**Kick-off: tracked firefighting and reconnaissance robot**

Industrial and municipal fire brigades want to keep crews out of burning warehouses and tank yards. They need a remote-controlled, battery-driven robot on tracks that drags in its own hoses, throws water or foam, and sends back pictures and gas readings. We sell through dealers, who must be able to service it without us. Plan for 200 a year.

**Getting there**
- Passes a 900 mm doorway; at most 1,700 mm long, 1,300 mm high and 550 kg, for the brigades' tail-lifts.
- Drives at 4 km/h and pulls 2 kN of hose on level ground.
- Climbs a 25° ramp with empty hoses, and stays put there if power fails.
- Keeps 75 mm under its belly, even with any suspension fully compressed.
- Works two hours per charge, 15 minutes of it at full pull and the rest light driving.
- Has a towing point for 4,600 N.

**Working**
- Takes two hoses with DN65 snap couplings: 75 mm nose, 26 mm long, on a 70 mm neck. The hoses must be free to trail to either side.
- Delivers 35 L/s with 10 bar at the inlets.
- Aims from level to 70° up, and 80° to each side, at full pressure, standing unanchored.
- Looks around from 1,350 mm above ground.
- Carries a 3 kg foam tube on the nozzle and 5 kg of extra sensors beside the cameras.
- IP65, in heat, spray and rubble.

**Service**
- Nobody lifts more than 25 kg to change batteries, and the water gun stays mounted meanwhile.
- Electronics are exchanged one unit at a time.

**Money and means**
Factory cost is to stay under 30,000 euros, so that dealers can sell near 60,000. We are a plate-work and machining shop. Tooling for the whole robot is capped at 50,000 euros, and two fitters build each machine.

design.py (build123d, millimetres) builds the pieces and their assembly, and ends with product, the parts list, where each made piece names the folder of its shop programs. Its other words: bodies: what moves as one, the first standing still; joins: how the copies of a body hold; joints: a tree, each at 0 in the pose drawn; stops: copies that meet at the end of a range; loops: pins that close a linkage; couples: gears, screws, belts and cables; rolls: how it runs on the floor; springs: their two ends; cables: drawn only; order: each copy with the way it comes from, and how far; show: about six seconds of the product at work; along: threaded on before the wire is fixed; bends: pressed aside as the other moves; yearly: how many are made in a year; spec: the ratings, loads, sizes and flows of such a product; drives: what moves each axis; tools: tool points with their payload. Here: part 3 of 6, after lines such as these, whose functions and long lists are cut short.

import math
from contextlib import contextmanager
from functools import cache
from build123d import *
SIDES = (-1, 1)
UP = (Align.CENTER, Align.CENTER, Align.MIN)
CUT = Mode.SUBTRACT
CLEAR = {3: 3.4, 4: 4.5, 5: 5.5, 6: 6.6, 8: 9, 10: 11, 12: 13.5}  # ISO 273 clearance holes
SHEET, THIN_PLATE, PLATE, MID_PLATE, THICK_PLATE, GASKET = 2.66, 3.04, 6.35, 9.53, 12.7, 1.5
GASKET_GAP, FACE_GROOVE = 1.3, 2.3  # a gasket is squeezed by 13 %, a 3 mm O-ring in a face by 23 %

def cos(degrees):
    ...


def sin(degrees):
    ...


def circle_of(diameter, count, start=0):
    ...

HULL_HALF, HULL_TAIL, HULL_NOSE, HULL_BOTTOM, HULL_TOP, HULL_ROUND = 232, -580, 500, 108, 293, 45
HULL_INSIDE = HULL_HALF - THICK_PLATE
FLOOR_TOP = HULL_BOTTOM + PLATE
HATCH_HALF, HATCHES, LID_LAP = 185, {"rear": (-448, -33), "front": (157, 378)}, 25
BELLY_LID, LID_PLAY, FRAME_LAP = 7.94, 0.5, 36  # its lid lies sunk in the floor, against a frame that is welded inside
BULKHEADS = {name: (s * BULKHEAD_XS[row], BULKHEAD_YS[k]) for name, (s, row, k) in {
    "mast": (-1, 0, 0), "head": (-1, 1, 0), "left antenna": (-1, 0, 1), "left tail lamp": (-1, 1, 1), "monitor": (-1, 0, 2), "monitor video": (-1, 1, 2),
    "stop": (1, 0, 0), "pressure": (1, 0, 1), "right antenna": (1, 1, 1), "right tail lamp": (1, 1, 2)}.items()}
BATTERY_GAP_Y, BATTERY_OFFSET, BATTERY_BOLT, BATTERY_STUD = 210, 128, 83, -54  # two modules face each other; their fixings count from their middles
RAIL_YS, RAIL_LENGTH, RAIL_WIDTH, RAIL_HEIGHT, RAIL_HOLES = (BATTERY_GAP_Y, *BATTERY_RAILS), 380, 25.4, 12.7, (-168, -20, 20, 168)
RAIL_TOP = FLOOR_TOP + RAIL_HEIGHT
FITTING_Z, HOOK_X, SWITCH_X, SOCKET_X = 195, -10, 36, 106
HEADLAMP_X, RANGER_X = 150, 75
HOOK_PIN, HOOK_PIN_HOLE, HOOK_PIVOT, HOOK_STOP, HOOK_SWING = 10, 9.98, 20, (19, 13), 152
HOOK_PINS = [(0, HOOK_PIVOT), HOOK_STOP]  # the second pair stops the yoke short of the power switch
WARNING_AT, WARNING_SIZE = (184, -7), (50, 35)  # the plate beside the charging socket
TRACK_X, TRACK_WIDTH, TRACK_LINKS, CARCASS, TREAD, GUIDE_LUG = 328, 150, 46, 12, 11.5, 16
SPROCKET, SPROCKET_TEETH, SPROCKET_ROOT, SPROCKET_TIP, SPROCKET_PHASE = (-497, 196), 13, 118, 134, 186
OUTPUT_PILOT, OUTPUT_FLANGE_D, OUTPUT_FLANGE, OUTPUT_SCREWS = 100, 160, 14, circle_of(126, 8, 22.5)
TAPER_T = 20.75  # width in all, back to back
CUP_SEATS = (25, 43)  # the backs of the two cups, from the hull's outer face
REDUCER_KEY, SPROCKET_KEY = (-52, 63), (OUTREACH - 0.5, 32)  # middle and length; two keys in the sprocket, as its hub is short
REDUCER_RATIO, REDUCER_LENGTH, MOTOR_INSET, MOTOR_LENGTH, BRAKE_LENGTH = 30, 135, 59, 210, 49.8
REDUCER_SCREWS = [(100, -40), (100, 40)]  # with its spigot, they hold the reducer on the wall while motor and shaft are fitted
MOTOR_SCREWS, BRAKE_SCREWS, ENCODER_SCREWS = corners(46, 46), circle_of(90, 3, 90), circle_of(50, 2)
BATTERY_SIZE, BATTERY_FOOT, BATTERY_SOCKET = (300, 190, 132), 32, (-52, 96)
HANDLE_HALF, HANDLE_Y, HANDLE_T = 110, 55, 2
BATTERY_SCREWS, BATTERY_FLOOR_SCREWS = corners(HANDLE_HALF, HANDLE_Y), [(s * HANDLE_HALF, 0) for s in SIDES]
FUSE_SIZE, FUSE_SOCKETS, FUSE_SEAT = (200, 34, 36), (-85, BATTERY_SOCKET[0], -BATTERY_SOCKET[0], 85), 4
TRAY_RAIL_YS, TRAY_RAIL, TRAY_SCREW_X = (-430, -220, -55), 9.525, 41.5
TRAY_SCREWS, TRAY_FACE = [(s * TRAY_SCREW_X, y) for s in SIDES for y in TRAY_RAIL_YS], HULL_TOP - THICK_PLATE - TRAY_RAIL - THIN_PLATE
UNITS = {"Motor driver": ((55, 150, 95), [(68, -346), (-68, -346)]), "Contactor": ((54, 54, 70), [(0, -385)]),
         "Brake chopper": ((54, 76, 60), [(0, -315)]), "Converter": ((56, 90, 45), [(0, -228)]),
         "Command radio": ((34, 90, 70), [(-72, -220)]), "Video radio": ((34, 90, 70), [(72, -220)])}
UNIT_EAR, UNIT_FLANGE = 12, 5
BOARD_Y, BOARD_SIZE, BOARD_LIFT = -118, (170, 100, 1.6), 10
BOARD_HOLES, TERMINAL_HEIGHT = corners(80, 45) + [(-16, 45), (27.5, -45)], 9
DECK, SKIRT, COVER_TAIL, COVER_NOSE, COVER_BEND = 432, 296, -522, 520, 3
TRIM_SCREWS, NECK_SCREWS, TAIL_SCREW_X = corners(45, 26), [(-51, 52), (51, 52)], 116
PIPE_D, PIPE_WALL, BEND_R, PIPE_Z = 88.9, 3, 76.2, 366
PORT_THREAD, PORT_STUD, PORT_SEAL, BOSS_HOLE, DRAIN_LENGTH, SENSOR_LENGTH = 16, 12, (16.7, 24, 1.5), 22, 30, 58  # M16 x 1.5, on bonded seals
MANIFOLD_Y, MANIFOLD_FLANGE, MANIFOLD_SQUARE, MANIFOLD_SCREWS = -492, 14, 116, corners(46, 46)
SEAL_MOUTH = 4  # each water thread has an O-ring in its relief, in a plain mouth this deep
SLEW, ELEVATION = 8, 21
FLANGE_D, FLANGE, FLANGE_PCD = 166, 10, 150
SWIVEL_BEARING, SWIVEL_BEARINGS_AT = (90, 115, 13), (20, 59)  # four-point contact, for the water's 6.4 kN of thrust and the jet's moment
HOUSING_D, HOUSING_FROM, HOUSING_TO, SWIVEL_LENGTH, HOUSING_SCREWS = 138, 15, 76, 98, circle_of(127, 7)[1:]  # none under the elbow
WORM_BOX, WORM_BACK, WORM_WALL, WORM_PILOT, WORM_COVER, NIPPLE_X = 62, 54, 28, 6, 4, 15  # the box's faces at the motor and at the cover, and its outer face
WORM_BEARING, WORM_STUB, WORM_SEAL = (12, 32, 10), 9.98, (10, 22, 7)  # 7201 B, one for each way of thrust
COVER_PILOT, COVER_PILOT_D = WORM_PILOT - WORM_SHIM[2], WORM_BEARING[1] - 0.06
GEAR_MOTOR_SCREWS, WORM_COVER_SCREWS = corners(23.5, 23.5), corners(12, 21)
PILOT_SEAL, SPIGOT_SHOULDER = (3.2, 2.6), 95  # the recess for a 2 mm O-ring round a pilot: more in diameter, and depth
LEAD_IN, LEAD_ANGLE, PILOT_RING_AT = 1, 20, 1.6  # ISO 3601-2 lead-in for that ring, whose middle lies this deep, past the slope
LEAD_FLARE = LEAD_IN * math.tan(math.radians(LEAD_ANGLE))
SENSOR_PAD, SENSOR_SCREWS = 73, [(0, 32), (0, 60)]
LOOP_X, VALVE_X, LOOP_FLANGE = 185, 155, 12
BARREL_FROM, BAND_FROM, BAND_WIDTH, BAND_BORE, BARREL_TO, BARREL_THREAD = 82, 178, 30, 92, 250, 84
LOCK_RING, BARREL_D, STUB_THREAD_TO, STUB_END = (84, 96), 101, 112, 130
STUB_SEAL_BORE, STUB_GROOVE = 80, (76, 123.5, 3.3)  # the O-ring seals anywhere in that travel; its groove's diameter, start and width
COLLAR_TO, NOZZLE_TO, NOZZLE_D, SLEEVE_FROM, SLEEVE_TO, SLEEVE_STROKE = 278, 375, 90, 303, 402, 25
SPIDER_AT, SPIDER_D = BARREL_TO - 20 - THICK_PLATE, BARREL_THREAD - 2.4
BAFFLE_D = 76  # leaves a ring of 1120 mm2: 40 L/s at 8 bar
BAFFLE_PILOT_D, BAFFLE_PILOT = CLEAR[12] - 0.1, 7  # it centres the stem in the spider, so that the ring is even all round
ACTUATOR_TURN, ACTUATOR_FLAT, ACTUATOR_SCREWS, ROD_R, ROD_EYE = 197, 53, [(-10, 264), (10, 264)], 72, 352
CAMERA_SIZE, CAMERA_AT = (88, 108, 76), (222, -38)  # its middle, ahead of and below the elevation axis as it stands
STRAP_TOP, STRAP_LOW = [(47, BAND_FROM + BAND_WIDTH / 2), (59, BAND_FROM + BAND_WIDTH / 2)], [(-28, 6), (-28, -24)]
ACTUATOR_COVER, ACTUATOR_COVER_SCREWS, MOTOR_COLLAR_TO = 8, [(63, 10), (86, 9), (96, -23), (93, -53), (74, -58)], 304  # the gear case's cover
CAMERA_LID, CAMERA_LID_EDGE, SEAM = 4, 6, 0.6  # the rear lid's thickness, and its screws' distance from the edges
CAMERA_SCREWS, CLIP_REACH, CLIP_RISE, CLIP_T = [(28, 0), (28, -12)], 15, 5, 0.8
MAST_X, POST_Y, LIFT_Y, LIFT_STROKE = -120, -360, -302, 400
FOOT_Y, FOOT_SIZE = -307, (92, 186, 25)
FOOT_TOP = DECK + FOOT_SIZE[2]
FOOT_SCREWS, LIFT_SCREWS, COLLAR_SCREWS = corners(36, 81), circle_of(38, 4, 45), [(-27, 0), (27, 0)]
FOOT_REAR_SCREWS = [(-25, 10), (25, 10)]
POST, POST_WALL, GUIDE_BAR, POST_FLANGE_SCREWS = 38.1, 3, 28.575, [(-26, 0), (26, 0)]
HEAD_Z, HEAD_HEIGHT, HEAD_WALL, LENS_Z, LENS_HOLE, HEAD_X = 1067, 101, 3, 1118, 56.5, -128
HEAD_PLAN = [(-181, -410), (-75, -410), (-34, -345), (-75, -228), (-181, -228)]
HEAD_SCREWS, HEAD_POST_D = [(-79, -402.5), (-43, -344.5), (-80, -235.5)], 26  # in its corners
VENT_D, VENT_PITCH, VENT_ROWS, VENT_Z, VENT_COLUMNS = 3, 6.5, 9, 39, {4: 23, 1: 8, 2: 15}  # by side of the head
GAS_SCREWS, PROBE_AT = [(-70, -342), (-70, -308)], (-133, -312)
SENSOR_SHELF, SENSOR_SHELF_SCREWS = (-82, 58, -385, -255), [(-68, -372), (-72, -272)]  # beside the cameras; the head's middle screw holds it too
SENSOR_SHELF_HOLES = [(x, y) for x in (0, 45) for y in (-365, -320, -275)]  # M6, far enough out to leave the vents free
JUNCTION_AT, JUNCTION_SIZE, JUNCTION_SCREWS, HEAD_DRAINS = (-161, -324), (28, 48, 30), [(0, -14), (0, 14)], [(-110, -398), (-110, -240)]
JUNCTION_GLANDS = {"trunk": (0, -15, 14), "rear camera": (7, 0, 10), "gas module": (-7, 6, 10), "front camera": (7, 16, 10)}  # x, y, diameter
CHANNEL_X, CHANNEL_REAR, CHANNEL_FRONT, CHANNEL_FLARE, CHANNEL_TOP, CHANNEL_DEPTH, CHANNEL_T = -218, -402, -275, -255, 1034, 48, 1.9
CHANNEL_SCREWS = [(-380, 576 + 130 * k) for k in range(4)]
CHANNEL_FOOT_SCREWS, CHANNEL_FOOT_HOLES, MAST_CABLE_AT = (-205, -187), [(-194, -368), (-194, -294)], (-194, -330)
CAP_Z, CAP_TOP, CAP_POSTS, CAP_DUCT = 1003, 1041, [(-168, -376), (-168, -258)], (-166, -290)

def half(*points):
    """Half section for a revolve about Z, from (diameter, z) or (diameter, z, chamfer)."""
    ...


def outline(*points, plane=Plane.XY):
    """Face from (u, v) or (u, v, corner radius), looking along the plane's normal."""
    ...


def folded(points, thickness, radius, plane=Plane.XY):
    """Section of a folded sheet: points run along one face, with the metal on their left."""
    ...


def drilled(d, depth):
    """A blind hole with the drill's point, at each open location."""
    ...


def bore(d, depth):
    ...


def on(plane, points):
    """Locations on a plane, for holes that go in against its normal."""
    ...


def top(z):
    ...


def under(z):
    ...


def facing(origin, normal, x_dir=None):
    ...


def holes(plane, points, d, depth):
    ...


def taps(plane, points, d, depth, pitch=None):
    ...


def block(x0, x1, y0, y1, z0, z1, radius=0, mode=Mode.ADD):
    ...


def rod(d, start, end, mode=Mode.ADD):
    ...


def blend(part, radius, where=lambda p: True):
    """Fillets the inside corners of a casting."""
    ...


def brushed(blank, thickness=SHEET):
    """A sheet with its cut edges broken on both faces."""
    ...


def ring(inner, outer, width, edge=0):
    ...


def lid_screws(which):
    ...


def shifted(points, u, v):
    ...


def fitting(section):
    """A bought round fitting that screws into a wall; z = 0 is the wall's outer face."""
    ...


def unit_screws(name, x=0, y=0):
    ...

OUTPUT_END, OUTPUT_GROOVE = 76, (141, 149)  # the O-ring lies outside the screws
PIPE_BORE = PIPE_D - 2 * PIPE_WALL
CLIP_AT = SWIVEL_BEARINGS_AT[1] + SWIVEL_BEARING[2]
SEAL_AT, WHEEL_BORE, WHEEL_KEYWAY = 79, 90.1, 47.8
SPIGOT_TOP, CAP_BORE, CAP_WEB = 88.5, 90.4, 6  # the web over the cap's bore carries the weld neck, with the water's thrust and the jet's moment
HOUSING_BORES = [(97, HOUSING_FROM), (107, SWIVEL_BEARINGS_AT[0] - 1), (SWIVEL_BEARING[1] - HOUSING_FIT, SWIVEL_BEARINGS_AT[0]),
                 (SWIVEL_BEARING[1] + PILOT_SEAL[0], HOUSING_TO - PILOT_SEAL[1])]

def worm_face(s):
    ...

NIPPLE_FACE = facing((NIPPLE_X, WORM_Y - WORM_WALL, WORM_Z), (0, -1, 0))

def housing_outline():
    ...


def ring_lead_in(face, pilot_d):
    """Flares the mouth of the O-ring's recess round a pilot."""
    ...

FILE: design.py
def make_swivel_housing():
    with BuildPart() as housing:
        extrude(housing_outline().moved(Pos(0, 0, HOUSING_FROM)), HOUSING_TO - HOUSING_FROM)
        for d, z in HOUSING_BORES:
            holes(top(HOUSING_TO), [(0, 0)], d, HOUSING_TO - z)
        ring_lead_in(top(HOUSING_TO), SWIVEL_BEARING[1])
        holes(worm_face(1), [(0, 0)], WORM_BEARING[1], WORM_BOX + WORM_BACK)
        for s in SIDES:
            holes(worm_face(s), [(0, 0)], WORM_BEARING[1] + PILOT_SEAL[0], PILOT_SEAL[1])
            ring_lead_in(worm_face(s), WORM_BEARING[1])
        holes(NIPPLE_FACE, [(0, 0)], 6, WORM_WALL)
        taps(top(HOUSING_TO), HOUSING_SCREWS, 5, 10)
        taps(worm_face(1), GEAR_MOTOR_SCREWS, 4, 9)
        taps(worm_face(-1), WORM_COVER_SCREWS, 4, 9)
        taps(facing((-SENSOR_PAD, 0, 0), (-1, 0, 0)), [(y, -z) for y, z in SENSOR_SCREWS], 4, 8)
    return housing.part


def make_swivel_cap():
    seat, floor = SWIVEL_BEARING[1], SPIGOT_TOP + 0.5
    crown = floor + CAP_WEB
    with BuildPart() as cap:
        revolve(half((107, CLIP_AT), (seat - 0.1, CLIP_AT, 0.5), (seat - 0.1, HOUSING_TO), (HOUSING_D, HOUSING_TO), (HOUSING_D, 84, 1), (110, 84), (110, crown, 3), (PIPE_D, crown), (PIPE_D, SWIVEL_LENGTH),
                     (PIPE_BORE, SWIVEL_LENGTH), (PIPE_BORE, floor), (CAP_BORE, floor), (CAP_BORE, SEAL_AT + 7.2), (100, SEAL_AT + 7.2), (100, SEAL_AT), (CAP_BORE, SEAL_AT), (CAP_BORE, HOUSING_TO), (107, HOUSING_TO)), Axis.Z)
        for d, z, radius in ((PIPE_D, crown, 2.5), (110, 84, 2), (CAP_BORE, floor, 1)):
            fillet([e for e in cap.edges().filter_by(GeomType.CIRCLE) if abs(2 * e.radius - d) + abs(e.arc_center.Z - z) < 0.01], radius)
        holes(top(84), HOUSING_SCREWS, CLEAR[5], 8)
    return cap.part


def make_swivel_seal():
    return fitting([(90.6, 0), (99.4, 0), (100.6, 6), (98.6, 7), (96.6, 7), (95, 4), (93.4, 7), (91.4, 7), (89.4, 6)])


def make_weather_seal():
    """Tight on the spigot; its lip runs on the housing's underside."""
    d, gap = SPIGOT_SHOULDER, HOUSING_FROM - FLANGE
    return fitting([(d - 2, 0), (d + 20, 0), (d + 20, 2), (d + 5, 2), (d + 17, gap - 0.6), (d + 16, gap + 0.3), (d - 2, 3)])


def make_worm_cover():
    with BuildPart() as cover:
        block(-19.5, 19.5, -27, 27, 0, WORM_COVER, 3)
        revolve(half((0, -COVER_PILOT), (COVER_PILOT_D - 2 * LEAD_FLARE, -COVER_PILOT), (COVER_PILOT_D, LEAD_IN - COVER_PILOT), (COVER_PILOT_D, 0), (0, 0)), Axis.Z)
        holes(top(WORM_COVER), [(0, 0)], 11, WORM_COVER + COVER_PILOT)
        holes(under(-COVER_PILOT), [(0, 0)], WORM_SEAL[1], WORM_SEAL[2] + 0.5)
        with on(top(WORM_COVER), WORM_COVER_SCREWS):
            CounterSinkHole(CLEAR[4] / 2, 4.5, counter_sink_angle=90)
    return cover.part


def make_worm_seal():
    d, outside, width = WORM_SEAL
    return fitting([(outside, 0, 0.5), (outside, width), (outside - 3, width), (outside - 3, 2), (d + 4, 2), (d + 4, 6), (d, 5), (d + 2, 2), (d, 0.5), (d + 2, 0)])


def make_grease_nipple():
    with BuildPart() as nipple:
        revolve(half((0, -5.5), (6, -5.5, 0.5), (6, 3), (4.5, 4), (4.5, 6), (6.5, 7.5), (6.5, 8.5), (4, 10.5), (0, 10.5)), Axis.Z)
        hexagon(7, 0, 3)
    return nipple.part


KNOB_SCREW_AT = {"Hand knob": 18, "Elevation knob": 9}  # from the worm box


def make_hand_knob():
    z = KNOB_SCREW_AT["Hand knob"]
    with BuildPart() as knob:
        revolve(half((10.1, 5), (22, 5), (22, 12), (48, 13, 2), (48, 27, 3), (36, 27), (34, 25.5), (0, 25.5), (0, 22), (10.1, 22)), Axis.Z)
        rod(4, (0, 0, z), (25, 0, z), CUT)
    return knob.part


def make_elevation_knob():
    """Small enough to pass the loop pipe; the worm's flats stand out of it for a spanner."""
    z = KNOB_SCREW_AT["Elevation knob"]
    with BuildPart() as knob:
        revolve(half((10.1, 4.5), (34, 4.5, 0.5), (34, 13.5, 2), (10.1, 13.5)), Axis.Z)
        holes(top(13.5), circle_of(38, 6, 30), 10, 9)
        rod(4, (0, 0, z), (17, 0, z), CUT)
    return knob.part

def make_monitor_motor_case():
    """z = 0 bolts to the worm box."""
    with BuildPart() as case:
        block(-28, 28, -28, 28, 0, 14, 3)
        revolve(half((25, -WORM_PILOT), (WORM_BEARING[1] - 0.05, -WORM_PILOT, 0.5), (WORM_BEARING[1] - 0.05, 0), (48, 0), (48, 30), (52, 32), (52, 76), (56, 78), (56, 140), (59, 141), (59, 185, 2), (0, 185),
                     (0, 60), (18.2, 60), (18.2, 45.1), (30.2, 45.1), (30.2, 29.9), (18.2, 29.9), (18.2, -5), (25, -5)), Axis.Z)
        revolve(half((0, 0), (18.2, 0), (18.2, 14), (0, 14)), Axis.Z, mode=CUT)
        with Locations(*[(0, 0, z) for z in range(147, 178, 7)]):
            add(ring(57, 60, 2), mode=CUT)
        holes(top(14), GEAR_MOTOR_SCREWS, CLEAR[4], 14)
        rod(16, (0, 0, 160), (42, 0, 160))  # gland
    return case.part


def make_monitor_motor_shaft():
    with BuildPart() as shaft:
        revolve(half((10, 4), (18, 4), (18, 30), (30, 30), (30, 45), (18, 45), (18, 58), (0, 58), (0, 18), (10, 18)), Axis.Z)
        block(4, 6, -4, 4, 4, 19)
    return shaft.part


def make_limit_box():
    """The monitor's terminals, and two magnetic switches in its foot for the ends of slew. Z points away from the housing's pad, Y is up."""
    with BuildPart() as box:
        block(-25, 25, 24, 120, 0, 30, 2)
        rod(22, (0, 120, 15), (0, 142, 15))
        with on(top(30), SENSOR_SCREWS):
            CounterBoreHole(CLEAR[4] / 2, 4, 22)
    return box.part


def pipe_bend(angle):
    """Starts at the origin along +Z and bends toward +X."""
    with BuildPart() as bend:
        with BuildSketch():
            Circle(PIPE_D / 2)
            Circle(PIPE_BORE / 2, mode=CUT)
        revolve(axis=Axis((BEND_R, 0, 0), (0, 1, 0)), revolution_arc=angle)
    return bend.part


def make_elbow():
    return pipe_bend(90)


def make_return_bend():
    return pipe_bend(180)


def make_loop_pipe():
    """Z along the pipe, X up."""
    with BuildPart() as pipe:
        add(ring(PIPE_BORE, PIPE_D, LOOP_X - BEND_R))
        rod(BOSS_HOLE, (0, 0, VALVE_X - BEND_R), (PIPE_D, 0, VALVE_X - BEND_R), CUT)
    return pipe.part


BOSS_TOP = 52


def make_valve_boss():
    return fitting([(BOSS_HOLE - 0.1, 39, 0.5), (BOSS_HOLE - 0.1, PIPE_D / 2), (28, PIPE_D / 2), (28, BOSS_TOP, 0.5), (PORT_THREAD, BOSS_TOP), (PORT_THREAD, 39)])


def make_loop_flange():
    with BuildPart() as flange:
        revolve(half((80, 0, 0.5), (FLANGE_D, 0, 0.5), (FLANGE_D, 8, 0.5), (PIPE_D, 8), (PIPE_D, LOOP_FLANGE), (80, LOOP_FLANGE)), Axis.Z)
        holes(top(8), circle_of(FLANGE_PCD, 24, 7.5), 6, 8)  # the spigot can be set in steps of 15 degrees
    return flange.part


def make_spray_valve():
    """Z up from its boss; the coil points to -Y."""
    with BuildPart() as valve:
        revolve(half((8, -10), (16, -10), (16, 0), (30, 0), (30, 64), (16, 64), (16, 52), (8, 52)), Axis.Z)
        rod(46, (0, -10, 26), (0, -54, 26))
        rod(24, (0, -50, 26), (0, -118, 26))
        holes(top(52), [(0, 0)], 8, 60)
    return valve.part


def make_spray_valve_coil():
    with BuildPart() as coil:
        rod(48, (0, -54, 26), (0, -110, 26))
        rod(20, (0, -86, 26), (0, -86, -34))
        rod(16, (0, -86, -34), (0, -86, -66))
        rod(24, (0, -50, 26), (0, -118, 26), CUT)
    return coil.part


def make_spray_head():
    return fitting([(8, -10), (16, -10), (16, 0), (50, 0), (50, 22), (56, 24), (56, 32), (52, 34), (52, 96), (42, 104), (42, 112), (68, 114, 2), (68, 140, 4), (0, 143), (0, 100), (8, 100)])


def make_barrel_stub():
    nose, (groove, start, width) = STUB_SEAL_BORE - 0.15, STUB_GROOVE
    return fitting([(76, BEND_R), (PIPE_D, BEND_R), (PIPE_D, BARREL_FROM), (BARREL_THREAD - 3, BARREL_FROM), (BARREL_THREAD - 3, BARREL_FROM + 4), (BARREL_THREAD, BARREL_FROM + 4),
                    (BARREL_THREAD, STUB_THREAD_TO, 1.5), (nose, STUB_THREAD_TO), (nose, start), (groove, start), (groove, start + width), (nose, start + width), (nose, STUB_END, 1),
                    (72, STUB_END, 0.5), (72, BARREL_FROM)])


def lock_ring_blank():
    return ring(BARREL_THREAD, BARREL_D, LOCK_RING[1] - LOCK_RING[0], 1)


def make_barrel_lock_ring():
    with BuildPart() as part:
        add(lock_ring_blank())
        for s in SIDES:  # for a hook spanner
            with on(facing((0, s * BARREL_D / 2, (LOCK_RING[1] - LOCK_RING[0]) / 2), (0, s, 0)), [(0, 0)]):
                drilled(6, 4)
    return part.part


def threaded_socket(z, way, depth):
    """M84 x 2 socket that opens at z; way points into the piece."""
    d = BARREL_THREAD
    return [(d + 1, z, 0.5), *[(size, z + way * at) for size, at in ((d + 1, SEAL_MOUTH), (d, SEAL_MOUTH), (d, 22), (d - 2, 22), (d - 2, depth), (72, depth))]]


def make_barrel():
    d, start, end = BARREL_THREAD, LOCK_RING[1], STUB_THREAD_TO + 2
    socket = [(72, STUB_END + 2), (STUB_SEAL_BORE, STUB_END + 2), (STUB_SEAL_BORE, end + 7), (d - 2, end + 4), (d - 2, end), (d, end), (d, start, 0.5)]
    with BuildPart() as barrel:
        revolve(half(*socket, (BARREL_D, start, 1), (BARREL_D, 136, 1.5), (96, 136), (96, BAND_FROM), (BAND_BORE, BAND_FROM), (BAND_BORE, BARREL_TO, 1),
                     *threaded_socket(BARREL_TO, -1, BARREL_TO - SPIDER_AT)), Axis.Z)
    return barrel.part


def make_spider():
    with BuildPart() as spider:
        with BuildSketch():
            Circle(SPIDER_D / 2)
            with BuildSketch(mode=CUT) as ports:
                Circle(34)
                Circle(14, mode=CUT)
                with PolarLocations(20, 4):
                    Rectangle(40, 7, mode=CUT)
                fillet(ports.vertices(), 3)
            Circle(CLEAR[12] / 2, mode=CUT)
        extrude(amount=THICK_PLATE)
    return spider.part


def make_baffle():
    seat = SPIDER_AT + THICK_PLATE
    pilot = seat - BAFFLE_PILOT
    return fitting([(0, SPIDER_AT - 17), (12, SPIDER_AT - 17, 1), (12, pilot - 4), (9.4, pilot - 4), (9.4, pilot), (BAFFLE_PILOT_D, pilot, 1), (BAFFLE_PILOT_D, seat), (20, seat), (20, NOZZLE_TO - 22),
                    (BAFFLE_D, NOZZLE_TO + 2), (BAFFLE_D, NOZZLE_TO + 7, 1), (0, NOZZLE_TO + 7)])


SLEEVE_RING, GUIDE_RINGS, GUIDE_RING, NOZZLE_GROOVE = 348, (305.5, 360), 5.6, 85  # the sleeve runs on two PTFE bands, with one greased O-ring between them


def make_nozzle_body():
    """X points to the actuator."""
    land, cuts = NOZZLE_D - 0.4, sorted([(z, NOZZLE_GROOVE, GUIDE_RING + 0.1) for z in GUIDE_RINGS] + [(SLEEVE_RING, NOZZLE_GROOVE - 0.2, 4.15)])
    grooves = [p for z, d, width in cuts for p in ((land, z), (d, z), (d, z + width), (land, z + width))]
    with BuildPart() as body:
        revolve(half((72, BARREL_TO - 20), (BARREL_THREAD, BARREL_TO - 20, 1.5), (BARREL_THREAD, BARREL_TO - 4), (BARREL_THREAD - 3, BARREL_TO - 4), (BARREL_THREAD - 3, BARREL_TO), (112, BARREL_TO, 2),
                     (112, COLLAR_TO, 1), (land, COLLAR_TO), *grooves, (land, NOZZLE_TO, 1), (84, NOZZLE_TO), (72, NOZZLE_TO - 12)), Axis.Z)
        block(ACTUATOR_FLAT, 60, -30, 30, BARREL_TO, COLLAR_TO, 0, CUT)
        taps(facing((ACTUATOR_FLAT, 0, 0), (1, 0, 0)), ACTUATOR_SCREWS, 5, 9)
    return body.part


def make_guide_ring():
    return circlip(NOZZLE_GROOVE, NOZZLE_D, GUIDE_RING, 3)


SLEEVE_FLAT, ROD_BOSS = 56, 24.5


def make_nozzle_sleeve():
    with BuildPart() as sleeve:
        revolve(half((NOZZLE_D + 0.1, SLEEVE_FROM, 1.5), (108, SLEEVE_FROM), (116, SLEEVE_FROM + 14), (116, 362), (126, 372), (126, SLEEVE_TO, 1), (104, SLEEVE_TO), (NOZZLE_D + 0.1, SLEEVE_TO - 10)), Axis.Z)
        block(SLEEVE_FLAT, 70, -30, 30, ROD_EYE - 9, ROD_EYE + 9, 0, CUT)
        taps(facing((SLEEVE_FLAT, 0, 0), (1, 0, 0)), [(0, ROD_EYE)], 5, 7)
        for x, y in circle_of(116, 3, 60):  # for the foam tube's legs
            taps(facing((x, y, 340), (x, y, 0)), [(0, 0)], 6, 7)
    return sleeve.part


def make_nozzle_bumper():
    ribs = [p for z in (374, 384, 394) for p in ((135, z), (140, z + 1, 1), (140, z + 7, 1), (135, z + 8))]
    return fitting([(126, 374), *ribs, (135, SLEEVE_TO + 4, 1.5), (118, SLEEVE_TO + 4), (118, SLEEVE_TO), (126, SLEEVE_TO)])


def make_nozzle_actuator_case():
    motor, back = (80, -42), BARREL_TO - 4
    gear_case = outline((58, 16, 3), (58, -44, 3), (72, -66, 10), (102, -60, 16), (102, -24, 16), (88, 16, 8))
    with BuildPart() as case:
        with BuildSketch(top(back)):
            add(gear_case)
        extrude(amount=36)
        with BuildSketch(top(back + ACTUATOR_COVER)):
            add(gear_case)
            offset(amount=-SEAM, mode=CUT)
        extrude(amount=SEAM, mode=CUT)
        with on(under(back), [(x, -y) for x, y in ACTUATOR_COVER_SCREWS]):
            add(screw("ISO4762", 3, 12))
        block(ACTUATOR_FLAT, ACTUATOR_FLAT + 6, -16, 16, BARREL_TO + 1, COLLAR_TO - 1)
        rod(24, (ROD_R, 0, 280), (ROD_R, 0, 316))
        rod(38, (*motor, 280), (*motor, 368))
        rod(39.5, (*motor, 280), (*motor, MOTOR_COLLAR_TO))
        rod(14, (*motor, 350), (motor[0] - 8, motor[1] - 50, 350))  # gland
        rod(10.1, (ROD_R, 0, 283), (ROD_R, 0, 316), CUT)
        with on(facing((104, 0, 0), (1, 0, 0)), ACTUATOR_SCREWS):
            CounterBoreHole(CLEAR[5] / 2, 4.75, 104 - ACTUATOR_FLAT - 8)
    return case.part


def make_nozzle_actuator_rod():
    with BuildPart() as push:
        rod(10, (ROD_R, 0, 309), (ROD_R, 0, ROD_EYE))
        rod(14, (SLEEVE_FLAT, 0, ROD_EYE), (SLEEVE_FLAT + ROD_BOSS, 0, ROD_EYE))
        rod(CLEAR[5], (SLEEVE_FLAT, 0, ROD_EYE), (SLEEVE_FLAT + ROD_BOSS, 0, ROD_EYE), CUT)
    return push.part


def band_side(s):
    return Plane((s * CAMERA_SIZE[0] / 2, 0, 0), (0, 1, 0), (s, 0, 0))


def make_barrel_band():
    """Y points down."""
    w = CAMERA_SIZE[0] / 2
    with BuildPart() as band:
        with BuildSketch(top(BAND_FROM)) as plan:
            Circle(55)
            add(outline((-w, 0), (w, 0), (w, 66, 3), (-w, 66, 3)))
            fillet([v for v in plan.vertices() if abs(abs(v.X) - w) < 0.01 and 20 < v.Y < 40], 6.5)
            Circle(BAND_BORE / 2 + 0.1, mode=CUT)
        extrude(amount=BAND_WIDTH)
        for s in SIDES:
            taps(band_side(s), [(y, s * z) for y, z in STRAP_TOP], 4, 8)
        rod(6, (0, 0, BAND_FROM + BAND_WIDTH / 2), (0, 66, BAND_FROM + BAND_WIDTH / 2), CUT)
    return band.part


def levelled(y, z):
    """A point of the band, ahead of and above the elevation axis as the barrel stands."""
    return z * cos(ELEVATION) + y * sin(ELEVATION), z * sin(ELEVATION) - y * cos(ELEVATION)


def strap_holes():
    return [levelled(*p) for p in STRAP_TOP] + shifted(STRAP_LOW, *CAMERA_AT)


def make_camera_strap():
    x, y = strap_holes()[-1]
    with BuildPart() as strap:
        extrude(outline((*levelled(40, BAND_FROM), 2), (x - 17, y - 12, 4), (x + 17, y - 12, 4), (*levelled(66, BAND_FROM + BAND_WIDTH), 10), (*levelled(40, BAND_FROM + BAND_WIDTH), 2)), THIN_PLATE)
        holes(top(THIN_PLATE), strap_holes(), CLEAR[4], THIN_PLATE)
    return strap.part


def make_aiming_camera():
    w, l, h = CAMERA_SIZE
    with BuildPart() as camera:
        Box(w, l, h)
        chamfer(camera.edges().filter_by(Axis.Y), 2)
        back = facing((0, -l / 2, 0), (0, -1, 0))
        with BuildSketch(back.offset(-CAMERA_LID)) as seam:
            Rectangle(w, h)
            chamfer(seam.vertices(), 2)
            offset(amount=-SEAM, mode=CUT)
        extrude(amount=SEAM, mode=CUT)
        with Locations(back), GridLocations(w - 2 * CAMERA_LID_EDGE, h - 2 * CAMERA_LID_EDGE, 2, 2):
            add(screw("ISO7380", 3, 8))
        rod(38, (0, l / 2, 14), (0, l / 2 + 26, 14))
        rod(28, (0, l / 2 + 23, 14), (0, l / 2 + 26, 14), CUT)
        rod(22, (-14, -l / 2, 4), (-14, -l / 2 - 14, 4))  # gland
        block(2 - w / 2, w / 2 - 2, l / 2, l / 2 + 20, h / 2 - 2, h / 2)  # sun hood
        for s in SIDES:
            taps(band_side(s), [(y, s * z) for y, z in STRAP_LOW], 4, 8)
            with on(band_side(s), [(y, s * z) for y, z in CAMERA_SCREWS]):
                add(screw("ISO7380", 4, 6))
    return camera.part


def make_cable_clip():
    """P-clip for the nozzle actuator's lead, under a screw of the camera's strap."""
    with BuildPart() as clip:
        block(-6, 6, -6, CLIP_REACH, 0, CLIP_T)
        rod(2 * CLIP_RISE, *[(x, CLIP_REACH, CLIP_RISE) for x in (-6, 6)])
        rod(8, *[(x, CLIP_REACH, CLIP_RISE) for x in (-6, 6)], CUT)
        holes(top(CLIP_T), [(0, 0)], CLEAR[4], CLIP_T)
    return clip.part


# ---------------------------------------------------------------- mast and head
def make_mast_foot():
    w, l, h = FOOT_SIZE
    with BuildPart() as foot:
        block(-w / 2, w / 2, -l / 2, l / 2, 0, h, 3)
        with on(top(h), FOOT_SCREWS):
            CounterBoreHole(CLEAR[8] / 2, 7.25, 9)
        with on(under(0), [(x, FOOT_Y - LIFT_Y - y) for x, y in LIFT_SCREWS]):
            CounterBoreHole(CLEAR[5] / 2, 4.75, 13)
        with on(under(0), [(0, FOOT_Y - POST_Y)]):
            CounterBoreHole(CLEAR[10] / 2, 8.5, 13)
        holes(top(h), [(0, LIFT_Y - FOOT_Y)], 16, h)
        taps(top(h), shifted(COLLAR_SCREWS, 0, POST_Y - FOOT_Y), 4, 9)
        taps(facing((0, -l / 2, 0), (0, -1, 0)), FOOT_REAR_SCREWS, 5, 10)
    return foot.part


LIFT_TOP, LIFT_ROD = 1037, 20


def make_mast_lift_tube():
    """z = 0 stands on the foot; motor, screw and end switches are inside."""
    high = LIFT_TOP - FOOT_TOP
    with BuildPart() as tube:
        revolve(half((0, 0), (56, 0), (56, high - 34), (70, high - 34, 1), (70, high, 3), (LIFT_ROD + 0.1, high), (LIFT_ROD + 0.1, 130), (0, 130)), Axis.Z)
        taps(under(0), LIFT_SCREWS, 5, 10)
    return tube.part


def make_mast_lift_rod():
    with BuildPart() as push:
        revolve(half((0, 131), (LIFT_ROD, 131), (LIFT_ROD, HEAD_Z - FOOT_TOP), (0, HEAD_Z - FOOT_TOP)), Axis.Z)
        taps(top(HEAD_Z - FOOT_TOP), [(0, 0)], 8, 16)
    return push.part


GUIDE_LENGTH, SHOE_HEIGHT, SPACER_HEIGHT, POST_FROM = 560, 11.8, 12, FOOT_TOP + 3
POST_LENGTH = HEAD_Z - PLATE - POST_FROM
GUIDE_HALF, PAD_Z, PAD_HOLE = POST / 2 - POST_WALL - 0.2, LIFT_STROKE + 15, 7


def make_guide_bar():
    with BuildPart() as bar:
        Box(GUIDE_BAR, GUIDE_BAR, GUIDE_LENGTH, align=UP)
        taps(under(0), [(0, 0)], 10, 22)
        taps(top(GUIDE_LENGTH), [(0, 0)], 8, 16)
        with Locations(*[Plane((x, y, PAD_Z), (0, 0, 1), (x, y, 0)).location for x, y in circle_of(GUIDE_BAR, 4)]):
            drilled(PAD_HOLE, 9.5)
    return bar.part


def make_guide_pad():
    """One in each face of the bar: the post's lower bearing, which stays inside it at full lift."""
    shank, head = PAD_HOLE + 0.08, GUIDE_HALF - GUIDE_BAR / 2
    return fitting([(0, -8), (shank, -8, 0.5), (shank, 0), (16, 0), (16, head, 0.8), (0, head)])


def make_guide_shoe():
    """The post slides on it, and so keeps the head from turning."""
    h = GUIDE_HALF
    with BuildPart() as shoe:
        block(-h, h, -h, h, 0, SHOE_HEIGHT, 2)
        holes(top(SHOE_HEIGHT), [(0, 0)], 12.2, SHOE_HEIGHT)
    return shoe.part


def make_shoe_spacer():
    return ring(8.4, 12, SPACER_HEIGHT)  # the screw clamps this, not the plastic


def make_mast_post():
    with BuildPart() as post:
        Box(POST, POST, POST_LENGTH, align=UP)
        Box(POST - 2 * POST_WALL, POST - 2 * POST_WALL, POST_LENGTH, align=UP, mode=CUT)
    return post.part


def make_post_flange():
    with BuildPart() as flange:
        block(-35, 35, -26, 26, 0, PLATE, 4)
        holes(top(PLATE), POST_FLANGE_SCREWS, 5, PLATE)
        holes(top(PLATE), [(0, 0)], 8.5, PLATE)  # vent
    return flange.part


def make_post_collar():
    h = POST / 2 + 2  # more than the post can wander on the guide bar
    with BuildPart() as collar:
        block(-33, 33, -26, 26, 0, MID_PLATE, 8)
        block(-h, h, -h, h, 0, MID_PLATE, 1, CUT)
        holes(top(MID_PLATE), COLLAR_SCREWS, CLEAR[4], MID_PLATE)
    return collar.part


def make_channel_foot():
    with BuildPart() as foot:
        block(CHANNEL_X + CHANNEL_T, CHANNEL_X + CHANNEL_DEPTH, CHANNEL_REAR + CHANNEL_T, CHANNEL_FRONT - 4, 0, 19, 3)
        holes(top(19), CHANNEL_FOOT_HOLES, CLEAR[6], 19)
        holes(top(19), [MAST_CABLE_AT], 16, 19)
        taps(facing((0, CHANNEL_REAR + CHANNEL_T, 0), (0, -1, 0)), [(x, 9) for x in CHANNEL_FOOT_SCREWS], 5, 10)
    return foot.part


def mast_channel_blank():
    with BuildPart() as channel:
        extrude(folded([(CHANNEL_X, CHANNEL_FLARE), (CHANNEL_X, CHANNEL_REAR), (CHANNEL_X + CHANNEL_DEPTH, CHANNEL_REAR)], CHANNEL_T, 2, top(DECK)), CHANNEL_TOP - DECK)
        extrude(outline((CHANNEL_FRONT, DECK), (CHANNEL_FLARE, DECK), (CHANNEL_FLARE, 1000), (CHANNEL_FRONT, 868), plane=Plane.YZ.offset(CHANNEL_X)), CHANNEL_T, mode=CUT)
        holes(facing((CHANNEL_X, 0, 0), (-1, 0, 0)), [(y, -z) for y, z in CHANNEL_SCREWS], CLEAR[4], CHANNEL_T)
        holes(facing((0, CHANNEL_REAR, 0), (0, -1, 0)), [(x, DECK + 9) for x in CHANNEL_FOOT_SCREWS], CLEAR[5], CHANNEL_T)
    return channel.part


def make_mast_channel():
    return brushed(mast_channel_blank(), CHANNEL_T)


def make_cable_guide():
    """Stiffens the channel, and takes the ties of the cable's fixed run. Drawn flat: X is y, Y is z."""
    y, z = CHANNEL_SCREWS[0]
    with BuildPart() as guide:
        block(y - 12, y + 12, z - 100, CHANNEL_SCREWS[-1][1] + 20, 0, PLATE, 3)
        holes(top(PLATE), CHANNEL_SCREWS, 4, PLATE)
    return guide.part


CAP_X, CAP_Y = (CHANNEL_X - 5, CHANNEL_X + CHANNEL_DEPTH + 5), (CHANNEL_REAR - 5, CHANNEL_FLARE + 5)


def cap_room():
    (x0, x1), (y0, y1) = CAP_X, CAP_Y
    with BuildPart() as room:
        extrude(outline((x0 + 3, y0 + 3), (x1 - 3, y0 + 3), (x1 + 5, -390), (x1 + 5, y1 + 21), (x0 + 19, y1 + 21), (x0 + 3, y1 - 1), plane=top(CAP_Z)), CAP_TOP - CAP_Z - 4)
    return room.part


def cap_form():
    (x0, x1), (y0, y1) = CAP_X, CAP_Y
    with BuildPart() as cap:
        extrude(outline((x0, y0, 3), (x1, y0, 3), (x1 + 8, -392), (x1 + 8, y1 + 24, 4), (x0 + 18, y1 + 24, 4), (x0, y1, 4), plane=top(CAP_Z)), CAP_TOP - CAP_Z)
        add(cap_room(), mode=CUT)
        for at in CAP_POSTS:
            rod(14, (*at, CAP_TOP - 1), (*at, HEAD_Z))
        rod(18, (*CAP_DUCT, CAP_TOP - 1), (*CAP_DUCT, HEAD_Z))
        blend(cap.part, 1, lambda p: p.Z < CAP_TOP - 1)
        holes(top(HEAD_Z), [CAP_DUCT], 11, HEAD_Z - CAP_TOP + 4)
    return cap.part


def make_channel_cap():
    with BuildPart() as cap:
        add(cap_form())
        taps(top(HEAD_Z), CAP_POSTS, 4, 9)
    return cap.part


def make_cable_sleeve():
    return ring(8, 10.8, 42)


def head_plan(inset, z):
    return outline(*HEAD_PLAN, plane=top(z)).outer_wire().offset_2d(-inset, kind=Kind.INTERSECTION) if inset else outline(*HEAD_PLAN, plane=top(z)).outer_wire()


def make_head_floor():
    with BuildPart() as floor:
        extrude(Face(head_plan(HEAD_WALL + 0.4, 0)), PLATE)
        face = top(PLATE)
        holes(face, HEAD_SCREWS + CAP_POSTS + GAS_SCREWS + shifted(JUNCTION_SCREWS, *JUNCTION_AT), CLEAR[4], PLATE)
        holes(face, shifted(POST_FLANGE_SCREWS, MAST_X, POST_Y) + SENSOR_SHELF_SCREWS, CLEAR[5], PLATE)
        holes(face, [(MAST_X, LIFT_Y)], CLEAR[8], PLATE)
        holes(face, [CAP_DUCT], 11, PLATE)
        holes(face, HEAD_DRAINS, 7, PLATE)  # what the vents let in runs out here; the units in the head are sealed each by itself
    return floor.part


def make_sensor_shelf():
    """Low pads at its three screws keep it off the rim of the head's shell."""
    with BuildPart() as shelf:
        block(*SENSOR_SHELF, 0, PLATE - 0.5, 5)
        for at in [*SENSOR_SHELF_SCREWS, HEAD_SCREWS[1]]:
            rod(9, (*at, 1), (*at, PLATE))
        holes(top(PLATE), SENSOR_SHELF_SCREWS, 5, PLATE)
        holes(top(PLATE), HEAD_SCREWS[1:2], CLEAR[4], PLATE)
        holes(top(PLATE), GAS_SCREWS, 10, PLATE)  # round the heads of the gas module's screws
        holes(top(PLATE), SENSOR_SHELF_HOLES, 6, PLATE)
    return shelf.part


def lens_face(s):
    return Plane((HEAD_X, HEAD_PLAN[0 if s < 0 else -1][1], LENS_Z), (1, 0, 0), (0, s, 0))


def head_body(inset):
    """A five-sided prism whose top corners are cut off, which leaves a gable on each side."""
    roof = HEAD_Z + HEAD_HEIGHT
    with BuildPart() as body:
        extrude(Face(head_plan(inset, HEAD_Z)), HEAD_HEIGHT - inset, dir=(0, 0, 1))
        for before, corner, after in zip(HEAD_PLAN[-1:] + HEAD_PLAN, HEAD_PLAN, HEAD_PLAN[1:] + HEAD_PLAN[:1]):
            a, b = (Vector((corner[0] + p[0]) / 2, (corner[1] + p[1]) / 2, roof - 3) for p in (before, after))
            low = Vector(*corner, roof - 21)
            normal = (b - low).cross(a - low).normalized()
            split(bisect_by=Plane(low, z_dir=normal).offset(-inset), keep=Keep.BOTTOM)
    return body.part


def head_room():
    """The inside of the head, less the posts in its corners."""
    with BuildPart() as room:
        add(head_body(HEAD_WALL))
        holes(top(HEAD_Z + HEAD_HEIGHT), HEAD_PLAN, HEAD_POST_D, HEAD_HEIGHT - PLATE)
    return room.part


def head_form():
    with BuildPart() as shell:
        add(head_body(0))
        add(head_room(), mode=CUT)
        for s in SIDES:
            holes(lens_face(s), [(0, 0)], LENS_HOLE, HEAD_WALL + 1)
    return shell.part


def vent_face(k):
    """The middle of the field of holes through which the gas sensors breathe."""
    a, b = Vector(*HEAD_PLAN[k]), Vector(*HEAD_PLAN[(k + 1) % 5])
    return Plane((a + b) / 2 + Vector(0, 0, HEAD_Z + VENT_Z), b - a, (b - a).cross(Vector(0, 0, 1)))


def make_head_shell():
    with BuildPart() as shell:
        add(head_form())
        for k, columns in VENT_COLUMNS.items():
            with Locations(vent_face(k).location):
                with GridLocations(VENT_PITCH, VENT_PITCH, columns, VENT_ROWS):
                    bore(VENT_D, HEAD_WALL)
        taps(under(HEAD_Z + PLATE), [(x, -y) for x, y in HEAD_SCREWS], 4, 9)
        holes(top(HEAD_Z + HEAD_HEIGHT), [PROBE_AT], 8, HEAD_WALL)
    return shell.part


def make_lens_bezel():
    """z = 0 is the head's outer face; the camera screws in from behind, M50 x 1.5."""
    return fitting([(50, -HEAD_WALL + 0.5, 0.5), (56, -HEAD_WALL + 0.5), (56, 0), (78, 0), (78, 14, 3), (47, 14, 1.5), (47, 11), (48.5, 11), (48.5, 8), (50, 8)])


def make_head_camera():
    return fitting([(0, -58), (44, -58, 2), (44, -8), (62, -8), (62, -HEAD_WALL), (50, -HEAD_WALL), (50, 6), (46, 6), (46, 11), (0, 11)])


def make_gas_module():
    (x, y0), (_, y1) = GAS_SCREWS
    with BuildPart() as module:
        block(x - 26, x + 8, y0 - 8, y1 + 24, 0, 52, 4)
        for y in (y1 - 10, y1 + 12):
            rod(16, (x - 9, y, 52), (x - 9, y, 62))
        taps(under(0), [(x, -y) for x, y in GAS_SCREWS], 4, 8)
    return module.part


def make_head_junction():
    w, l, h = JUNCTION_SIZE
    with BuildPart() as box:
        block(-w / 2, w / 2, -l / 2, l / 2, 0, h, 3)
        for x, y, d in JUNCTION_GLANDS.values():
            rod(d, (x, y, h), (x, y, h + 10))
        taps(under(0), JUNCTION_SCREWS, 4, 8)
    return box.part


def make_temperature_probe():
    return fitting([(0, -14), (8, -14), (8, 0), (14, 0), (14, 7, 1.5), (0, 7)])


# ---------------------------------------------------------------- standard parts
HEADS = {"ISO4762": {3: (5.5, 3), 4: (7, 4), 5: (8.5, 5), 6: (10, 6), 8: (13, 8), 10: (16, 10)},
         "ISO7380": {3: (5.7, 1.65), 4: (7.6, 2.2), 5: (9.5, 2.75), 6: (10.5, 3.3), 8: (14, 4.4)},
         "ISO10642": {4: (8.96, 2.48), 8: (17.92, 4.96)}, "ISO4017": {8: (13, 5.3)}}
KEYS = {3: 2.5, 4: 3, 5: 4, 6: 5, 8: 6, 10: 8}


def hexagon(across, z0, z1, mode=Mode.ADD):
    extrude(outline(*circle_of(across / cos(30), 6), plane=top(z0)), z1 - z0, mode=mode)


@cache
def screw(standard, d, length):
    head, high = HEADS[standard][d] if standard in HEADS else (d, 0)
    shank = [(0, -length), (d, -length, 0.5)]
    with BuildPart() as part:
        if standard == "ISO10642":
            revolve(half(*shank, (d, -high), (head, 0), (0, 0)), Axis.Z)
            hexagon(0.625 * d, -0.45 * d, 0, CUT)
        elif standard == "ISO4026":
            revolve(half(*shank, (d, 0), (0, 0)), Axis.Z)
            hexagon(d / 2, -d / 2, 0, CUT)
        elif standard == "ISO4017":
            revolve(half(*shank, (d, 0), (0, 0)), Axis.Z)
            hexagon(head, 0, high)
        else:
            crown = [(head, high, d / 12)] if standard == "ISO4762" else [(head, 0.2 * high), (0.85 * head, 0.65 * high), (0.55 * head, high)]
            revolve(half(*shank, (d, 0), (head, 0), *crown, (0, high)), Axis.Z)
            hexagon(KEYS[d] * (1 if standard == "ISO4762" else 0.8), high * 0.4, high, CUT)
    return part.part


@cache
def nut(d, across, high):
    with BuildPart() as part:
        hexagon(across, 0, high)
        holes(top(high), [(0, 0)], d, high)
    return part.part


@cache
def lock_nut(d, across, high, top_at):
    with BuildPart() as part:
        hexagon(across, 0, high)
        revolve(half((0, high), (0.94 * across, high), (0.8 * across, top_at), (0, top_at)), Axis.Z)
        holes(top(top_at), [(0, 0)], d, top_at)
    return part.part


@cache
def race(bearing, outer):
    inside, outside, width = bearing
    between = inside + 0.32 * (outside - inside)
    return ring(between + 0.1, outside, width, 0.3) if outer else ring(inside, between, width)


def angular_race(outer):
    inside, outside, width = WORM_BEARING
    line = [(d + 0.1 * outer, z) for d, z in ((22.5, 0), (22.5, width / 2), (18.5, width / 2), (18.5, width))]
    return fitting(line + ([(outside, width, 0.3), (outside, 0, 0.3)] if outer else [(inside, width), (inside, 0)]))


def thin_race(outer):
    inside, outside, width = SWIVEL_BEARING
    return ring(102.6, outside, width, 0.5) if outer else ring(inside, 102.5, width)


def circlip(inner, outer, thick, gap):
    with BuildPart() as clip:
        add(ring(inner, outer, thick))
        block(-gap / 2, gap / 2, -outer, 0, 0, thick, 0, CUT)
    return clip.part


def make_pivot_bush():
    return fitting([(30, -16), (38.05, -16, 0.6), (38.05, 0), (46, 0), (46, 4), (30, 4)])


# ---------------------------------------------------------------- where each copy sits, in the order of assembly
# Screws without a lock nut go in with thread locker, of a sealing grade where the thread runs through the hull; it is not listed as a join
# Worm boxes, taper bearings, inlet swivels and the nozzle's sleeve are packed with grease, which is not drawn
AT, BODIES, STEPS, JOINS, JOINTS, LOOPS, COUPLES, SPRINGS, DRIVES, STOPS, BENDS = {}, {"hull": []}, [[]], [], [], [], [], [], [], [], []
SCREW_NAMES = {"ISO4762": "Cap screw", "ISO7380": "Button screw", "ISO10642": "Countersunk screw", "ISO4017": "Hexagon screw", "ISO4026": "Set screw"}
SCREWS = {}
FLIP = Rot(180, 0, 0)


def frame(origin, z, x):
    return Plane(origin, x, z).location


def across(x, y, z, turn=0):
    """X forward (turned up by turn), Z to the right: the same on both sides."""
    return frame((x, y, z), (1, 0, 0), (0, cos(turn), sin(turn)))


def outward(s, x, y, z):
    """Z out of side s, Y up."""
    return frame((s * x, y, z), (s, 0, 0), (0, s, 0))


def spot(where, *p):
    return [round(v, 3) for v in (where * Pos(*p) if p else where).position]


def way_of(where, *v):
    return [round(c, 5) for c in (where * Pos(*(v or (0, 0, 1)))).position - where.position]


def place(piece, where, body="hull"):
    AT.setdefault(piece, []).append(where)
    name = f"{piece}-{len(AT[piece])}"
    BODIES.setdefault(body, []).append(name)
    return name


def step(names, way=None, travel=0, **more):
    STEPS[-1].append({"put": list(names), **({"from": list(way), "travel": travel} if way else {}), **more})


def put(piece, where, travel=0, body="hull", way=(0, 0, 1)):
    """One copy, which comes along its own Z (or way) from that far; from below if travel is negative."""
    name = place(piece, where, body)
    step([name], travel and way_of(where, *[v * math.copysign(1, travel) for v in way]), abs(travel))
    return name


def put_all(piece, places, travel, body="hull"):
    names = [place(piece, where, body) for where in places]
    step(names, way_of(places[0], 0, 0, math.copysign(1, travel)), abs(travel))
    return names


def screws(standard, d, length, where, points=((0, 0),), body="hull", path=None):
    piece = f"{SCREW_NAMES[standard]} M{d}x{length}"
    SCREWS[piece] = (standard, d, length)
    names = [place(piece, where * Pos(*p), body) for p in points]
    step(names, path=path) if path else step(names, way_of(where), length + 2)


def sealed_screws(length, where, points):
    """M8 screws that pass into the hull, each on a bonded seal."""
    put_all("Bonded seal", [where * Pos(*p) for p in points], 5)
    screws("ISO7380", 8, length, where * Pos(0, 0, 1), points)


def gasket(piece, where, travel, body="hull"):
    """Drawn at its free thickness, in the middle of the gap that starts at where."""
    put(piece, where * Pos(0, 0, (GASKET_GAP - GASKET) / 2), travel, body)


def unit(parts, where, travel=0, way=(0, 0, 1)):
    """The parts of one bought unit, as (piece, body), in one step."""
    names = [place(piece, where, body) for piece, body in parts]
    step(names, travel and way_of(where, *[v * math.copysign(1, travel) for v in way]), abs(travel))
    return names


@contextmanager
def group(name, way=None, travel=0, **more):
    STEPS.append([])
    yield
    steps = STEPS.pop()
    STEPS[-1].append({"group": name, "steps": steps})
    step(["@" + name], way, travel, **more)


def join(kind, first, *others):
    JOINS.extend([first, other, kind] for other in others)


def hinge(name, parent, where, limits=None, way=(0, 0, 1), kind="hinge", **more):
    JOINTS.append({"name": name, "type": kind, "on": parent, "moves": name, "at": spot(where), "axis": way_of(where, *way), **({"range": limits} if limits else {}), **more})


def bearing(name, where, travel, outer_body, inner_body):
    return unit([(f"{name} outer ring", outer_body), (f"{name} inner ring", inner_body)], where, travel)


def side_name(s):
    return "left" if s < 0 else "right"


ORIGIN = Location()
TAIL, NOSE = frame((0, HULL_TAIL, FITTING_Z), (0, -1, 0), (1, 0, 0)), frame((0, HULL_NOSE, FITTING_Z), (0, 1, 0), (1, 0, 0))
LID_TOP = HULL_TOP + GASKET_GAP + MID_PLATE

def lay_out_hull():
    """MIG welded, leak tested and painted."""
    floor = put("Hull floor", Pos(0, 0, HULL_BOTTOM))
    rim = put("Hatch frame", Pos(0, 0, FLOOR_TOP), 20)
    join("weld", floor, rim, *put_all("Floor rail", [Pos(0, y, FLOOR_TOP) for y in RAIL_YS], 20))
    sides = [put("Hull side", across(x, 0, 0), s * 30) for s, x in ((-1, -HULL_HALF), (1, HULL_INSIDE))]
    mount = TAIL * Pos(HOOK_X, 0)
    with group("tail", (0, -1, 0), 120):
        tail = put("Hull tail", ORIGIN)
        join("weld", tail, put("Hook pad", mount * Pos(0, 0, -PLATE) * FLIP, 100))
    shell = [floor, tail, put("Hull nose", ORIGIN, 120, way=(0, 1, 0))]
    with group("top", (0, 0, 1), 60):
        shell.append(put("Hull top", Pos(0, 0, HULL_TOP - THICK_PLATE)))
        join("weld", shell[3], *put_all("Tray rail", [Pos(0, y, TRAY_FACE + THIN_PLATE) for y in TRAY_RAIL_YS], -20))
    for side in sides:
        join("weld", side, rim, *shell)
    for end in shell[1:3]:
        join("weld", end, shell[0], shell[3])
    join("weld", shell[1], *put_all("Cover lug", [frame((s * TAIL_SCREW_X, COVER_TAIL + SHEET + PLATE, HULL_TOP), (0, -1, 0), (1, 0, 0)) for s in SIDES], 10))
    put("Charging socket", TAIL * Pos(SOCKET_X, 0), 20)
    put("Power switch", TAIL * Pos(SWITCH_X, 0), 40)
    join("glue", tail, put("Warning plate", TAIL * Pos(*WARNING_AT), 10))
    put_all("Headlamp", [NOSE * Pos(s * HEADLAMP_X, 0) for s in SIDES], 20)
    put_all("Ultrasonic ranger", [NOSE * Pos(s * RANGER_X, 0) for s in SIDES], 40)
    put("Driving camera", NOSE, 20)
    with group("hook", way_of(mount), 20):
        base = put("Hook block", mount)
        hook = put("Tow hook", mount * Pos(0, 0, HOOK_PIVOT), 40, "hook")
        pins = [put("Hook pin", mount * frame((x, s * 13, z), (0, s, 0), (1, 0, 0)), 22) for x, z in HOOK_PINS for s in SIDES]
        join("press", base, *pins)
    screws("ISO4762", 10, 40, mount * Pos(0, 0, 20))
    hinge("hook", "hull", mount * Pos(0, 0, HOOK_PIVOT), [0, HOOK_SWING], (0, 1, 0), holds_by="hand")
    STOPS.append({"joint": "hook", "at": HOOK_SWING, "between": [hook, pins[-1]]})


BATTERY_AT = {s: Pos(0, BATTERY_GAP_Y + s * BATTERY_OFFSET, RAIL_TOP) * Rot(0, 0, 90 + s * 90) for s in SIDES}
FUSE_AT = Pos(0, BATTERY_GAP_Y, RAIL_TOP)


def lay_out_battery():
    """Modules and fuse go in last, through the front hatch, and come out the same way."""
    out = [[0, 0, 180], [0, 400, 0]]
    for s, base in BATTERY_AT.items():
        free, middle = BATTERY_SIZE[1] / 2 + BATTERY_STUD + 8, HATCHES["front"][1] - BATTERY_SIZE[1] / 2 - 5
        with group(f"battery {(s + 3) // 2}", path=[[0, -s * free, 0], [0, 0, 4], [0, middle - base.position.Y + s * free, 0], *out]):
            put("Battery tray", base)
            put("Battery pack", base, 140)
            screws("ISO7380", 5, 10, base * FLIP, BATTERY_FLOOR_SCREWS)
            put("Battery hood", base, 140)
            put_all("Battery handle", [base * Pos(0, t * HANDLE_Y, BATTERY_SIZE[2]) for t in SIDES], 10)
            screws("ISO7380", 5, 12, base * Pos(0, 0, BATTERY_SIZE[2] + HANDLE_T), BATTERY_SCREWS)
        screws("ISO4762", 6, 12, base * Pos(0, 0, SHEET), [(t * RAIL_HOLES[-1], BATTERY_BOLT) for t in SIDES], path=out)
    put("Main fuse", FUSE_AT, 180)
    screws("ISO4762", 6, 12, FUSE_AT * Pos(0, 0, FUSE_SEAT), [(x, 0) for x in RAIL_HOLES[1:3]], path=out)
    gasket("Front lid gasket", Pos(0, 0, HULL_TOP), 40)
    put("Front lid", Pos(0, 0, HULL_TOP + GASKET_GAP), 40)
    sealed_screws(25, Pos(0, 0, LID_TOP), lid_screws("front"))


def lay_out_rear_lid():
    """It goes on last of all, and comes off with the rest of the robot in place."""
    seat = Pos(0, 0, FLOOR_TOP) * Rot(0, 180, 0)
    gasket("Rear lid gasket", seat, 40)
    put("Rear lid", seat * Pos(0, 0, GASKET_GAP), 40)
    screws("ISO10642", 8, 20, seat * Pos(0, 0, GASKET_GAP + BELLY_LID), lid_screws("rear"))


MOTOR_AT = {s: frame((s * (HULL_INSIDE - MOTOR_INSET), SPROCKET[0] + REDUCER_LENGTH, SPROCKET[1]), (0, 1, 0), (1, 0, 0)) for s in SIDES}
SHAFT_AT = {s: frame((s * HULL_HALF, *SPROCKET), (s, 0, 0), (0, cos(SPROCKET_PHASE), sin(SPROCKET_PHASE))) for s in SIDES}


def lay_out_drive(s):
    side = side_name(s)
    drive, rotor, motor, shaft = f"{side} track", f"{side} motor", MOTOR_AT[s], SHAFT_AT[s]
    case, wall = frame((s * HULL_INSIDE, *SPROCKET), (s, 0, 0), (0, 1, 0)), outward(s, HULL_HALF, *SPROCKET)
    gears = [place("Reducer case", case), place("Reducer output", shaft * Pos(0, 0, -THICK_PLATE), drive), place("Reducer input", motor, rotor)]
    step(gears, path=[[-s * 60, 0, 0], [0, 130, 0], [0, 0, -180]])
    sealed_screws(25, wall, [(s * y, z) for y, z in REDUCER_SCREWS])
    with group(f"{side} motor", path=[[0, 45, 0], [-s * 60, 0, 0], [0, 0, -180]]):
        parts = unit([("Drive motor stator", "hull"), ("Drive motor rotor", rotor)], motor)
        back = motor * Pos(0, 0, MOTOR_LENGTH)
        unit([("Brake body", "hull"), ("Brake disc", rotor)], back, 70)
        screws("ISO4762", 5, 60, back * Pos(0, 0, BRAKE_LENGTH), BRAKE_SCREWS)
        encoder = unit([("Encoder case", "hull"), ("Encoder ring", rotor)], back * Pos(0, 0, BRAKE_LENGTH), 30)
        screws("ISO4762", 3, 8, back * Pos(0, 0, BRAKE_LENGTH + 3), ENCODER_SCREWS)
        join("glue", parts[1], encoder[1])
    screws("ISO4762", 8, 25, motor * Pos(0, 0, 12), MOTOR_SCREWS, path=[[0, MOTOR_LENGTH + 90, 0], [-s * 40, 0, 0], [0, 0, -160]])  # driven with a long extension, from behind the encoder
    with group(f"{side} output", (s, 0, 0), 110):
        housing = put("Output housing", wall)
        cups = [shaft * Pos(0, 0, CUP_SEATS[0]) * FLIP, shaft * Pos(0, 0, CUP_SEATS[1])]
        rings = [unit([("Taper bearing cup", "hull"), ("Taper bearing cone", drive)], at, 50) for at in cups]
        spindle = put("Drive shaft", shaft, 180, drive)
        put("Shaft nut", shaft * Pos(0, 0, CUP_SEATS[0] - TAPER_T) * FLIP * Pos(0, 0, 10) * FLIP, -100, drive)
        seal = put("Shaft seal", shaft * Pos(0, 0, OUTPUT_END - 1) * FLIP, -80)
        for key, (z, _), t in (("Reducer key", REDUCER_KEY, 1), ("Sprocket key", SPROCKET_KEY, 1), ("Sprocket key", SPROCKET_KEY, -1)):
            put(key, shaft * frame((t * 15, 0, z), (t, 0, 0), (0, 0, 1)), 12, drive)
        put("Housing O-ring", wall * Pos(0, 0, FACE_GROOVE / 2), -110)
        join("press", housing, seal, *[r[0] for r in rings])
        join("press", spindle, *[r[1] for r in rings])
    sealed_screws(40, wall * Pos(0, 0, OUTPUT_FLANGE), OUTPUT_SCREWS)
    hinge(drive, "hull", across(s * TRACK_X, *SPROCKET), way=(0, 0, -1))
    hinge(rotor, "hull", motor)
    COUPLES.append({"follows": rotor, "drive": drive, "ratio": s * REDUCER_RATIO, "between": [gears[2], gears[1]], "unit": True})
    # 6.4 N m at 50 A and 11.5 N m at the driver's 90 A, at 3000 rpm, through 30:1 at 94 %: 2.9 kN and 5.2 kN of pull at 1.3 m/s.
    DRIVES.append({"joint": drive, "by": parts, "rated": 180, "peak": 324, "speed": 600, "brake": True})


TRAY_AT = Pos(0, 0, TRAY_FACE) * Rot(0, 180, 0)


def lay_out_electrics():
    """Each goes in by itself through the rear hatch, once waterway, cover, monitor and mast are on."""
    put("Equipment tray", TRAY_AT * Pos(0, 0, -THIN_PLATE), 180)
    screws("ISO4762", 6, 12, TRAY_AT, TRAY_SCREWS)
    for name, (_, places) in UNITS.items():
        put_all(name, [TRAY_AT * Pos(*at) for at in places], 180)
        screws("ISO4762", 4, 8, TRAY_AT * Pos(0, 0, UNIT_FLANGE), [p for at in places for p in unit_screws(name, *at)])
    board = TRAY_AT * Pos(0, BOARD_Y)
    put_all("Board spacer", [board * Pos(*at) for at in BOARD_HOLES], 10)
    put("Control board", board * Pos(0, 0, BOARD_LIFT), 180)
    screws("ISO7380", 3, 6, board * Pos(0, 0, BOARD_LIFT + BOARD_SIZE[2]), BOARD_HOLES)


def lay_out_hull_fittings():
    for s, base in BATTERY_AT.items():  # the driver reaches the rear pair through the sockets' holes
        step([place("Shoulder screw", base * Pos(t * RAIL_HOLES[-1], BATTERY_STUD)) for t in SIDES], path=[[0, 0, 12], [0, -s * 160, 0], [0, 0, 200]])
    put_all("Bulkhead socket", [Pos(*at, HULL_TOP) for at in BULKHEADS.values()], 20)


MANIFOLD_AT = Pos(0, MANIFOLD_Y, PIPE_Z)
